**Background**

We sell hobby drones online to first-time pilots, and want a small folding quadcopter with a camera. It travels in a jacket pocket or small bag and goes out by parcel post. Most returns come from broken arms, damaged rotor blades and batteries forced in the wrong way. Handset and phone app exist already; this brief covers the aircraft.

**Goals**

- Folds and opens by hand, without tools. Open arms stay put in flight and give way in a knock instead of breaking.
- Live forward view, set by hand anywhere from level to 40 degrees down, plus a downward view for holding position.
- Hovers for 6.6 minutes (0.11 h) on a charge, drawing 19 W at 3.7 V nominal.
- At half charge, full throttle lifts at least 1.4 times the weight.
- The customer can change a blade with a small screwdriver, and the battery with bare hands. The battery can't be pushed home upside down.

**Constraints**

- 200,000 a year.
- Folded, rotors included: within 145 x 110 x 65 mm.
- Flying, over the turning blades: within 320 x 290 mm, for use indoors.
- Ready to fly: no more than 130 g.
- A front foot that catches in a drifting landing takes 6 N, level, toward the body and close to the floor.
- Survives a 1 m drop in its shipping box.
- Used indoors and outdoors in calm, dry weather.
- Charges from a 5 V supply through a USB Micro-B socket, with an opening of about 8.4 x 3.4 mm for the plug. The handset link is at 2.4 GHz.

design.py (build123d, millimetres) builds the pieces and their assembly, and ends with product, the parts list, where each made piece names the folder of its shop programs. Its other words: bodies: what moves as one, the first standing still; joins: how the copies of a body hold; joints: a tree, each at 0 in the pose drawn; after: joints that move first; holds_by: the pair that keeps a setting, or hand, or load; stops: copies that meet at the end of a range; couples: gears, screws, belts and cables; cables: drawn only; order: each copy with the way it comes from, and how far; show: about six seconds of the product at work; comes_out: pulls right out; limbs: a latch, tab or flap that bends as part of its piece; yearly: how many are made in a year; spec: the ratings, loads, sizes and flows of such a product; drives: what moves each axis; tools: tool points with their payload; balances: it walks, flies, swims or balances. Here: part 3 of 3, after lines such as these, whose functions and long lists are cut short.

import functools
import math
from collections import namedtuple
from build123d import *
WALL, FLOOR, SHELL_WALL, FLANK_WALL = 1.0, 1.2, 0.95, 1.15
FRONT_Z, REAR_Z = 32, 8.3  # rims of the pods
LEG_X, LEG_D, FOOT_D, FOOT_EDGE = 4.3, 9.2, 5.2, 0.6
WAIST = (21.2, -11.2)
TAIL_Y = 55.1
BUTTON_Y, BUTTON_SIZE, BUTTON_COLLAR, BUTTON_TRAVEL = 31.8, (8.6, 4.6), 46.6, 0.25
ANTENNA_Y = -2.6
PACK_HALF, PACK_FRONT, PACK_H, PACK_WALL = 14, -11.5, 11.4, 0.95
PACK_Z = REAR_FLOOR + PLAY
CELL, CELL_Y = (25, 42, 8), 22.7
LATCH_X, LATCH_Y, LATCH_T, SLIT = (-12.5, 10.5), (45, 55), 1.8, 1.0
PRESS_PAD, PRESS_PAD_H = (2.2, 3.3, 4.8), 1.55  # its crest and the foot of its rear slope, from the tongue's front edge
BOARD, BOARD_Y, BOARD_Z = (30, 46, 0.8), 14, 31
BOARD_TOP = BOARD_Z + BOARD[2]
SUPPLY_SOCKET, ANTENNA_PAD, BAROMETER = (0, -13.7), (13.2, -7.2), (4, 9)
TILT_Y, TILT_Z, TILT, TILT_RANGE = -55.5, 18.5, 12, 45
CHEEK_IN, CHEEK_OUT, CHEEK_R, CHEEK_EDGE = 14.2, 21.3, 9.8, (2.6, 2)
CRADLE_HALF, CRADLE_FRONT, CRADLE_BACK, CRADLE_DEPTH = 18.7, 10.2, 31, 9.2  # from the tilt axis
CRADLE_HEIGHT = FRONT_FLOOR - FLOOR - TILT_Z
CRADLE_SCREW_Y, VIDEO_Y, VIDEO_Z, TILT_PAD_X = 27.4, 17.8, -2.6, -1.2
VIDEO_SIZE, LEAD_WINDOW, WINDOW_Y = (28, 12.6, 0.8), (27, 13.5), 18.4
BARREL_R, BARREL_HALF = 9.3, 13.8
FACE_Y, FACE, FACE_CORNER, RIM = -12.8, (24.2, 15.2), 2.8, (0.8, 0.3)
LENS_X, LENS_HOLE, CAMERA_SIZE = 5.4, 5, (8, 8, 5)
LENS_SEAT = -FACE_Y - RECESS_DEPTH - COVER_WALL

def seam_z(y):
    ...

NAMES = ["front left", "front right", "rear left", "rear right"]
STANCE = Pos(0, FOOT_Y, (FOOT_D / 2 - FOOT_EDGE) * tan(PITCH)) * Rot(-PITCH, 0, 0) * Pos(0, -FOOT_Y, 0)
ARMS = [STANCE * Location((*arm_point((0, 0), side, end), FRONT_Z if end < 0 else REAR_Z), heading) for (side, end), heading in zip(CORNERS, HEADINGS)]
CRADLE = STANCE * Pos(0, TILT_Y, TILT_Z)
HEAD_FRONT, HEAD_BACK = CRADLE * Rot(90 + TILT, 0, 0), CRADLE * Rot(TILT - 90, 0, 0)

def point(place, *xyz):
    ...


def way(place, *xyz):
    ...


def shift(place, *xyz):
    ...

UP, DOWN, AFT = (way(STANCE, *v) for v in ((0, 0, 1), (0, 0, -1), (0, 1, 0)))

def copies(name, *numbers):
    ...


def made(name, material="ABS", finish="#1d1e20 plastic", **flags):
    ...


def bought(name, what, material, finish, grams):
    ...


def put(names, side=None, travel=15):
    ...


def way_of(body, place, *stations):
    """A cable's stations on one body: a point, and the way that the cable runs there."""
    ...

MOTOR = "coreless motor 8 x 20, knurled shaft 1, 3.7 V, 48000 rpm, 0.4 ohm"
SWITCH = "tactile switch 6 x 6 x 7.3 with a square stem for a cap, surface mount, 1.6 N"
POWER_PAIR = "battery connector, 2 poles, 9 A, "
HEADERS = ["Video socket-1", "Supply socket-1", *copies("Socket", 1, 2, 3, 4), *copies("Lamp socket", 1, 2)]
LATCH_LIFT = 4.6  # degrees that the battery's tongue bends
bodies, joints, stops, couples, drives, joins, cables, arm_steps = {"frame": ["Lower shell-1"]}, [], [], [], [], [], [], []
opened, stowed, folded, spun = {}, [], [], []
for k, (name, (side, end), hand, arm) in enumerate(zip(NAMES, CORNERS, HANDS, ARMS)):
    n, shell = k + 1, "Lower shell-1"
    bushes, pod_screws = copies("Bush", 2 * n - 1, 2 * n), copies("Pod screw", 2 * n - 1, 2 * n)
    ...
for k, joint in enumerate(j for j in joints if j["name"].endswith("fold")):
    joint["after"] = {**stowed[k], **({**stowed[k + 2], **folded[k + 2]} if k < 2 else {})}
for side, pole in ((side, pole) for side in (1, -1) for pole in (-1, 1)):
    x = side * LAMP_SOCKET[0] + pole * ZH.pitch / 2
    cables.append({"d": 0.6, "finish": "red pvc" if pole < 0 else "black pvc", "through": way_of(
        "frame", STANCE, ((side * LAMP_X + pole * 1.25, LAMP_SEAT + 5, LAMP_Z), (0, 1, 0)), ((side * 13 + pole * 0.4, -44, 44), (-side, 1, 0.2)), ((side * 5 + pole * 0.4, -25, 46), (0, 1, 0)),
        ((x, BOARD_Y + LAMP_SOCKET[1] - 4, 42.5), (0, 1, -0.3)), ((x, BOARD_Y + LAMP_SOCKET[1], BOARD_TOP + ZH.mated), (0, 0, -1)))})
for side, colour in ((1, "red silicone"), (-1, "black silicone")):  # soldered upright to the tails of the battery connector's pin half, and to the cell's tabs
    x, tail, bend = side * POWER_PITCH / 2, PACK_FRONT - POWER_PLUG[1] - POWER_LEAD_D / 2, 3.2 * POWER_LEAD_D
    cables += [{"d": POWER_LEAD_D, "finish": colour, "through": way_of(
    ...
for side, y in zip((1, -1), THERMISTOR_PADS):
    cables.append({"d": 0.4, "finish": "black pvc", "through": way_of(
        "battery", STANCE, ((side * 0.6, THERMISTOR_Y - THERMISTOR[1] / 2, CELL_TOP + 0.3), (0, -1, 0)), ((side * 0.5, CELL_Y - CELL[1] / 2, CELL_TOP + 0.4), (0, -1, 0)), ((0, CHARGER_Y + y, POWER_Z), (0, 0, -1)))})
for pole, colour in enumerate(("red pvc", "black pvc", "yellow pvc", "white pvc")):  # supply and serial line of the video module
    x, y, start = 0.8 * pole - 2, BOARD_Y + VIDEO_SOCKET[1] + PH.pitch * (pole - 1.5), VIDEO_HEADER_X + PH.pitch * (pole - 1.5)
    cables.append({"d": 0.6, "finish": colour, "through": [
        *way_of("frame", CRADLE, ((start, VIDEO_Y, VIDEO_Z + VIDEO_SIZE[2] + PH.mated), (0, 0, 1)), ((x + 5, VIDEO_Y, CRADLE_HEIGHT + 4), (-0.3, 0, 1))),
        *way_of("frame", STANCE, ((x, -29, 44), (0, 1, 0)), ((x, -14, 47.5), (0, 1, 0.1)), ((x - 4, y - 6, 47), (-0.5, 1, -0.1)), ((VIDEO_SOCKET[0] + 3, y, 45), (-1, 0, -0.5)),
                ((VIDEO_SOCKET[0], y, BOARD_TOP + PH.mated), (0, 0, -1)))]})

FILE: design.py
cables += [
    # Ribbons of the two cameras, 6 wide; drawn by their thickness
    {"d": 0.3, "finish": "amber polyimide", "through": [*way_of("camera", HEAD_BACK, ((LENS_X, 0, CAMERA_SIZE[2] - LENS_SEAT), (0, 0, 1)), ((LENS_X, 0, BARREL_R + 0.3), (0, 0, 1))), *way_of(
        "frame", CRADLE, ((LENS_X, CRADLE_FRONT + 2.5, 3.6), (0, 1, 0)), ((LENS_X, VIDEO_Y - 4, VIDEO_Z + 2), (0, 0, -1)))]},
    {"d": 0.3, "finish": "amber polyimide", "through": way_of(
        "frame", CRADLE, ((2.8, VIDEO_Y + CAMERA_SIZE[1] / 2, VIDEO_Z - 1.2), (0, 1, 0)), ((4.5, VIDEO_Y + 7.8, VIDEO_Z + 0.3), (0, 0, 1)), ((LENS_X, VIDEO_Y + 5.5, VIDEO_Z + 1.6), (0, -1, 0)))},
    # Aerials, each a wire with a free end: the video module's in the nose, the receiver's out of the left side
    {"d": 0.8, "finish": "black pvc", "through": [*way_of("frame", CRADLE, ((-4, VIDEO_Y, VIDEO_Z + VIDEO_SIZE[2] + 1.5), (0, 0, 1)), ((-4, VIDEO_Y, CRADLE_HEIGHT + 2), (0, 0, 1))), *way_of(
        "frame", STANCE, ((-5, -46, 39), (0, -1, 0)), ((-5, -58, 41), (0, -1, 0)), ((9, -63, 42), (1, 0, 0)))]},
    {"d": 0.5, "finish": "black pvc", "through": way_of(
        "frame", STANCE, ((ANTENNA_PAD[0], BOARD_Y + ANTENNA_PAD[1], BOARD_TOP), (0, 0, 1)), ((17, 3, 33.5), (0.3, -1, -0.3)), ((WAIST[0] - 1.6, ANTENNA_Y, seam_z(ANTENNA_Y) - 0.8), (1, 0, 0)),
        ((WAIST[0] + 0.8, ANTENNA_Y, seam_z(ANTENNA_Y) - 0.8), (1, 0, 0)), ((28.5, ANTENNA_Y - 1.4, seam_z(ANTENNA_Y) - 0.8), (1, -0.3, 0)))}]

product = {
    "name": "Folding camera quadcopter",
    "yearly": 200000,
    "balances": True,
    "pieces": {
        **made("Lower shell"), **made("Top shell"), **made("Power button"), **made("Board tray"), **made("Arm A"), **made("Arm B"), **made("Front cover"), **made("Rear cover"),
        **made("Hub", "acetal (POM)"), **made("Hub cap"), **made("Blade A", "PP", "#26272a plastic"), **made("Blade B", "PP", "#26272a plastic"),
        **made("Cradle top"), **made("Cradle bottom"), **made("Camera front"), **made("Camera back"), **made("Battery case"), **made("Battery lid"),
        **made("Pinion", "PA6", "white plastic"), **made("Crown gear", "acetal (POM)", "white plastic"), **made("Rotor shaft", "stainless steel 420", "steel"), **made("Bush", "sintered bronze", "bronze"),
        **made("Flight board", "FR4", "#1c4fa0 plastic"), **made("Charge board", "FR4", "#1f6b3a plastic"), **made("Barometer pad", "foam", "black foam"),
        **made("Detent spring", "stainless spring steel 301", "steel", flexible=True), **made("Friction pad", "rubber", "black rubber"), **made("Tilt pad", "foam", "black foam"),
        **bought("Motor can", MOTOR, "steel, nickel plated", "nickel", 4.25), **bought("Motor shaft", MOTOR, "stainless steel", "steel", 0.13),
        **bought("Switch body", SWITCH, "steel and nylon", "steel", 0.2), **bought("Switch plunger", SWITCH, "nylon", "black plastic", 0.05),
        **bought("Socket", "JST PH header B2B-PH-K, 2 poles, 2 A", "nylon", "white plastic", 0.1), **bought("Plug", "JST PH housing PHR-2 with crimped contacts, 2 A", "nylon", "white plastic", 0.1),
        **bought("Lamp socket", "JST ZH header B2B-ZR, 2 poles, 1 A", "nylon", "white plastic", 0.06), **bought("Lamp plug", "JST ZH housing ZHR-2 with crimped contacts, 1 A", "nylon", "white plastic", 0.05),
        **bought("Video socket", "JST PH header B4B-PH-K, 4 poles, 2 A", "nylon", "white plastic", 0.2), **bought("Video plug", "JST PH housing PHR-4 with crimped contacts, 2 A", "nylon", "white plastic", 0.2),
        **bought("Battery plug", POWER_PAIR + "pin half", "nylon and brass", "black plastic", 0.3), **bought("Battery socket", POWER_PAIR + "socket half", "nylon and brass", "black plastic", 0.3),
        **bought("USB socket", "USB Micro-B socket, surface mount, 7.5 x 5 x 2.5", "steel and nylon", "steel", 0.2),
        **bought("Supply socket", "power header, 2 poles, pitch 3, keyed, 9 A", "nylon and brass", "black plastic", 0.25),
        **bought("Supply plug", "power housing with crimped contacts, 2 poles, pitch 3, keyed, 9 A", "nylon and brass", "black plastic", 0.25),
        **bought("Thermistor", "NTC film thermistor 10k, B 3950, on leads", "polyimide film", "#b8741a plastic", 0.03),
        **bought("Barometer", "pressure sensor BMP280", "steel lid on laminate", "steel", 0.01),
        **bought("Camera module", "camera module 720p, 8 x 8 x 5, on a ribbon", "plastic and glass", "#2b1626 plastic", 0.4),
        **bought("Video module", "WiFi video module for two cameras with optical flow, 3.7 V 1 W", "circuit board", "#1f6b3a paint", 1.6),
        **bought("Cell", "lithium polymer pouch cell 802540, 3.7 V, 650 mAh, 25 C", "foil pouch, lithium polymer", "silver foil", 15),
        "Nose lamp": {"bought": "LED 3", "finish": "#b9bdb0 plastic"},
        **{f"{kind} screw": {"bought": "TAPPING 1.4x4", "finish": "nickel"} for kind in ("Hub", "Pod", "Shell", "Tray", "Board", "Cheek", "Cradle", "Mounting", "Head")}},
    "bodies": {**bodies, "camera": ["Camera front-1", "Camera back-1", "Camera module-1", "Head screw-1"], "button": ["Power button-1", "Switch plunger-1"],
               "battery": ["Battery case-1", "Battery lid-1", "Cell-1", "Thermistor-1", "Charge board-1", "Battery socket-1", "USB socket-1"]},
    "joins": [*joins,
              *([copy, "Flight board-1", "solder"] for copy in ("Switch body-1", "Barometer-1", *HEADERS)),
              ["Video socket-2", "Video module-1", "solder"], ["Battery socket-1", "Charge board-1", "solder"], ["USB socket-1", "Charge board-1", "solder"],
              # The plugs hold by their contacts and a small bump, and pull out by hand
              *([f"Plug-{n}", f"Socket-{n}", "press"] for n in range(1, 5)), *([f"{kind} plug-{n}", f"{kind} socket-{n}", "press"] for kind in ("Lamp", "Video") for n in (1, 2)),
              ["Supply plug-1", "Supply socket-1", "press"], ["Power button-1", "Switch plunger-1", "press"],
              *([lamp, "Lower shell-1", "glue"] for lamp in copies("Nose lamp", 1, 2)), ["Camera module-1", "Camera front-1", "glue"], ["Camera module-2", "Cradle bottom-1", "glue"],
              ["Barometer pad-1", "Barometer-1", "glue"],  # only its rim is glued, bent down to the board, so that the port stays open
              # Double-sided tape, as under the pads of the motors
              ["Tilt pad-1", "Cradle bottom-1", "glue"], ["Video module-1", "Cradle bottom-1", "glue"], ["Cell-1", "Battery case-1", "glue"], ["Thermistor-1", "Cell-1", "glue"],
              ["Battery lid-1", "Battery case-1", "weld"]],  # by ultrasound; its energy ridge isn't drawn
    "joints": [*joints,
               {"name": "camera tilt", "type": "hinge", "on": "frame", "moves": "camera", "at": point(CRADLE, CHEEK_IN + WALL / 2, 0, 0), "axis": [1, 0, 0], "range": [-TILT, TILT_RANGE - TILT], "holds_by": ["Tilt pad-1", "Camera back-1"]},
               {"name": "power button", "type": "slide", "on": "frame", "moves": "button", "at": point(STANCE, 0, BUTTON_Y, BUTTON_COLLAR + 0.5), "axis": DOWN, "range": [0, BUTTON_TRAVEL], "holds_by": ["Switch body-1", "Switch plunger-1"]},
               {"name": "battery", "type": "slide", "on": "frame", "moves": "battery", "at": point(STANCE, 0, CELL_Y, PACK_Z + PACK_H / 2), "axis": AFT, "range": [0, TAIL_Y - PACK_FRONT + 2], "comes_out": True,
                "after": {"battery latch": LATCH_LIFT}, "holds_by": ["Battery case-1", "Lower shell-1"]}],
    "stops": [*stops, {"joint": "camera tilt", "at": -TILT, "between": ["Camera back-1", "Cradle bottom-1"]}, {"joint": "camera tilt", "at": TILT_RANGE - TILT, "between": ["Camera back-1", "Cradle top-1"]},
              {"joint": "power button", "at": 0, "between": ["Switch plunger-1", "Switch body-1"]}, {"joint": "power button", "at": BUTTON_TRAVEL, "between": ["Switch plunger-1", "Switch body-1"]},
              {"joint": "battery", "at": 0, "between": ["Battery case-1", "Lower shell-1"]}],
    "limbs": [{"name": "battery latch", "of": "Battery case-1", "box": [[LATCH_X[0], LATCH_Y[0] - 0.3, PACK_Z - PRESS_PAD_H - 0.3], [LATCH_X[1] + 0.3, LATCH_Y[1] + 0.3, PACK_Z + LATCH_T + 0.3]],
               "at": point(STANCE, LATCH_X[0], sum(LATCH_Y) / 2, PACK_Z + LATCH_T / 2), "axis": way(STANCE, 0, -1, 0), "range": [0, LATCH_LIFT]}],
    "couples": couples,
    "drives": drives,
    "tools": [{"on": "Camera front-1", "at": point(HEAD_FRONT, LENS_X, 0, -FACE_Y), "payload_kg": 0}],

    # Supply rails
    #   VBAT 3.7 V, 5.1 A in hover and 8.4 A at most: cell, protection on the charge board, battery connector, two leads of AWG 22, keyed plug in header J8
    #   VSW 3.7 V, 0.4 A: from VBAT through the latch Q5, which the power button sets; video module and nose lamps
    #   +3V0 3.0 V, 0.05 A: regulator U2 on VSW; controller, gyro, barometer, receiver and current amplifier
    # Loads
    #   four motors, 1.2 A each in hover: MOSFETs Q1 to Q4, sockets J1 to J4, a pair of leads through each arm; shunts R17 to R20, read by amplifier U6, hold each to 2 A and tell of a blocked rotor
    #   two nose lamps, 10 mA each: transistor Q7, the smaller sockets J5 and J6
    #   video module, 0.3 A: socket J7, four leads with a plug at each end; its two cameras on ribbons
    #   thermistor on the cell: two leads to the charger's input TEMP
    #   no brakes, encoders or stop button: the handset's stop command turns Q1 to Q4 off
    "cables": cables,
    "order": [*arm_steps,
              {"group": "flight board", "steps": [put("Flight board-1"), put(["Switch body-1", "Switch plunger-1"], UP, 5), put(["Barometer-1", *HEADERS], UP, 5),
                                                  put("Barometer pad-1", UP, 5), put("Power button-1", UP, 5)]},
              {"group": "camera head", "steps": [put("Camera front-1"), put("Camera module-1", way(HEAD_BACK, 0, 0, 1)), put("Camera back-1", way(HEAD_BACK, 0, 0, 1), 5), put("Head screw-1", way(HEAD_BACK, 0, 0, 1))]},
              {"group": "video module", "steps": [put("Video module-1"), put("Video socket-2", UP, 5)]},  # it is bought with the header on it
              {"group": "camera unit", "steps": [put("Cradle bottom-1"), put("Tilt pad-1", way(STANCE, 0, -1, 0), 25), put("Camera module-2", UP), put("@video module", UP), put("@camera head", UP, 20),
                                                 put("Cradle top-1", UP), put(copies("Cheek screw", 1, 2), UP), put("Cradle screw-1", DOWN)]},
              {"group": "charge board", "steps": [put("Charge board-1"), put(["Battery socket-1", "USB socket-1"], UP, 5)]},
              {"group": "battery", "steps": [put("Battery case-1"), put("@charge board", UP), put("Cell-1", UP), put("Thermistor-1", UP, 5), put("Battery lid-1", UP, 10)]},
              put("Lower shell-1"), {"put": copies("Nose lamp", 1, 2), "path": [shift(STANCE, 0, 5.5, 0), shift(STANCE, 0, 0, 10)]},
              # The camera unit goes on while the body is open: its lead and aerial are laid, and both plugs pushed home, from above.
              put("@camera unit", DOWN, 30), put(copies("Mounting screw", 1, 2), DOWN, 30), put("Video plug-2", UP, 25),
              put("Battery plug-1", UP, 35), put("Board tray-1", UP, 30), put(copies("Tray screw", 1, 2, 3, 4), UP, 10),
              put("@flight board", UP, 20), put(copies("Board screw", 1, 2, 3, 4), UP, 10), *(put(f"@{name} arm", UP, 20) for name in NAMES),
              put(copies("Detent spring", 1, 2, 3, 4), UP, 8), put(["Supply plug-1", "Video plug-1", *copies("Plug", 1, 2, 3, 4), *copies("Lamp plug", 1, 2)], UP, 8), put("Top shell-1", UP, 35),
              put(copies("Shell screw", *range(1, 7)), DOWN), put("@battery", AFT, 72)],
    "show": [{"move": {"power button": BUTTON_TRAVEL}, "seconds": 0.2},
             {"move": {"power button": 0, "camera tilt": -TILT, **opened, **{rotor: turn + sense * 720 for rotor, turn, sense in spun}}, "seconds": 1},
             {"move": {"camera tilt": TILT_RANGE - TILT, **{rotor: turn + sense * 2520 for rotor, turn, sense in spun}}, "seconds": 2, "steady": True},
             {"move": {"camera tilt": 0, **{joint: value for pose in stowed for joint, value in pose.items() if "blade" in joint}}, "seconds": 0.7},
             {"move": {**folded[2], **folded[3]}, "seconds": 1},
             {"move": {**folded[0], **folded[1]}, "seconds": 1}],
    "spec": {"grams": 100, "volts": 3.7, "watts": 19, "run_hours": 0.11,
             "loads": [{"on": "Front cover-1", "newtons": 6, "way": way(ARMS[0], -1, 0, 0), "at": point(ARMS[0], LEG_X, 0, 1 - FRONT_Z)}]},
}
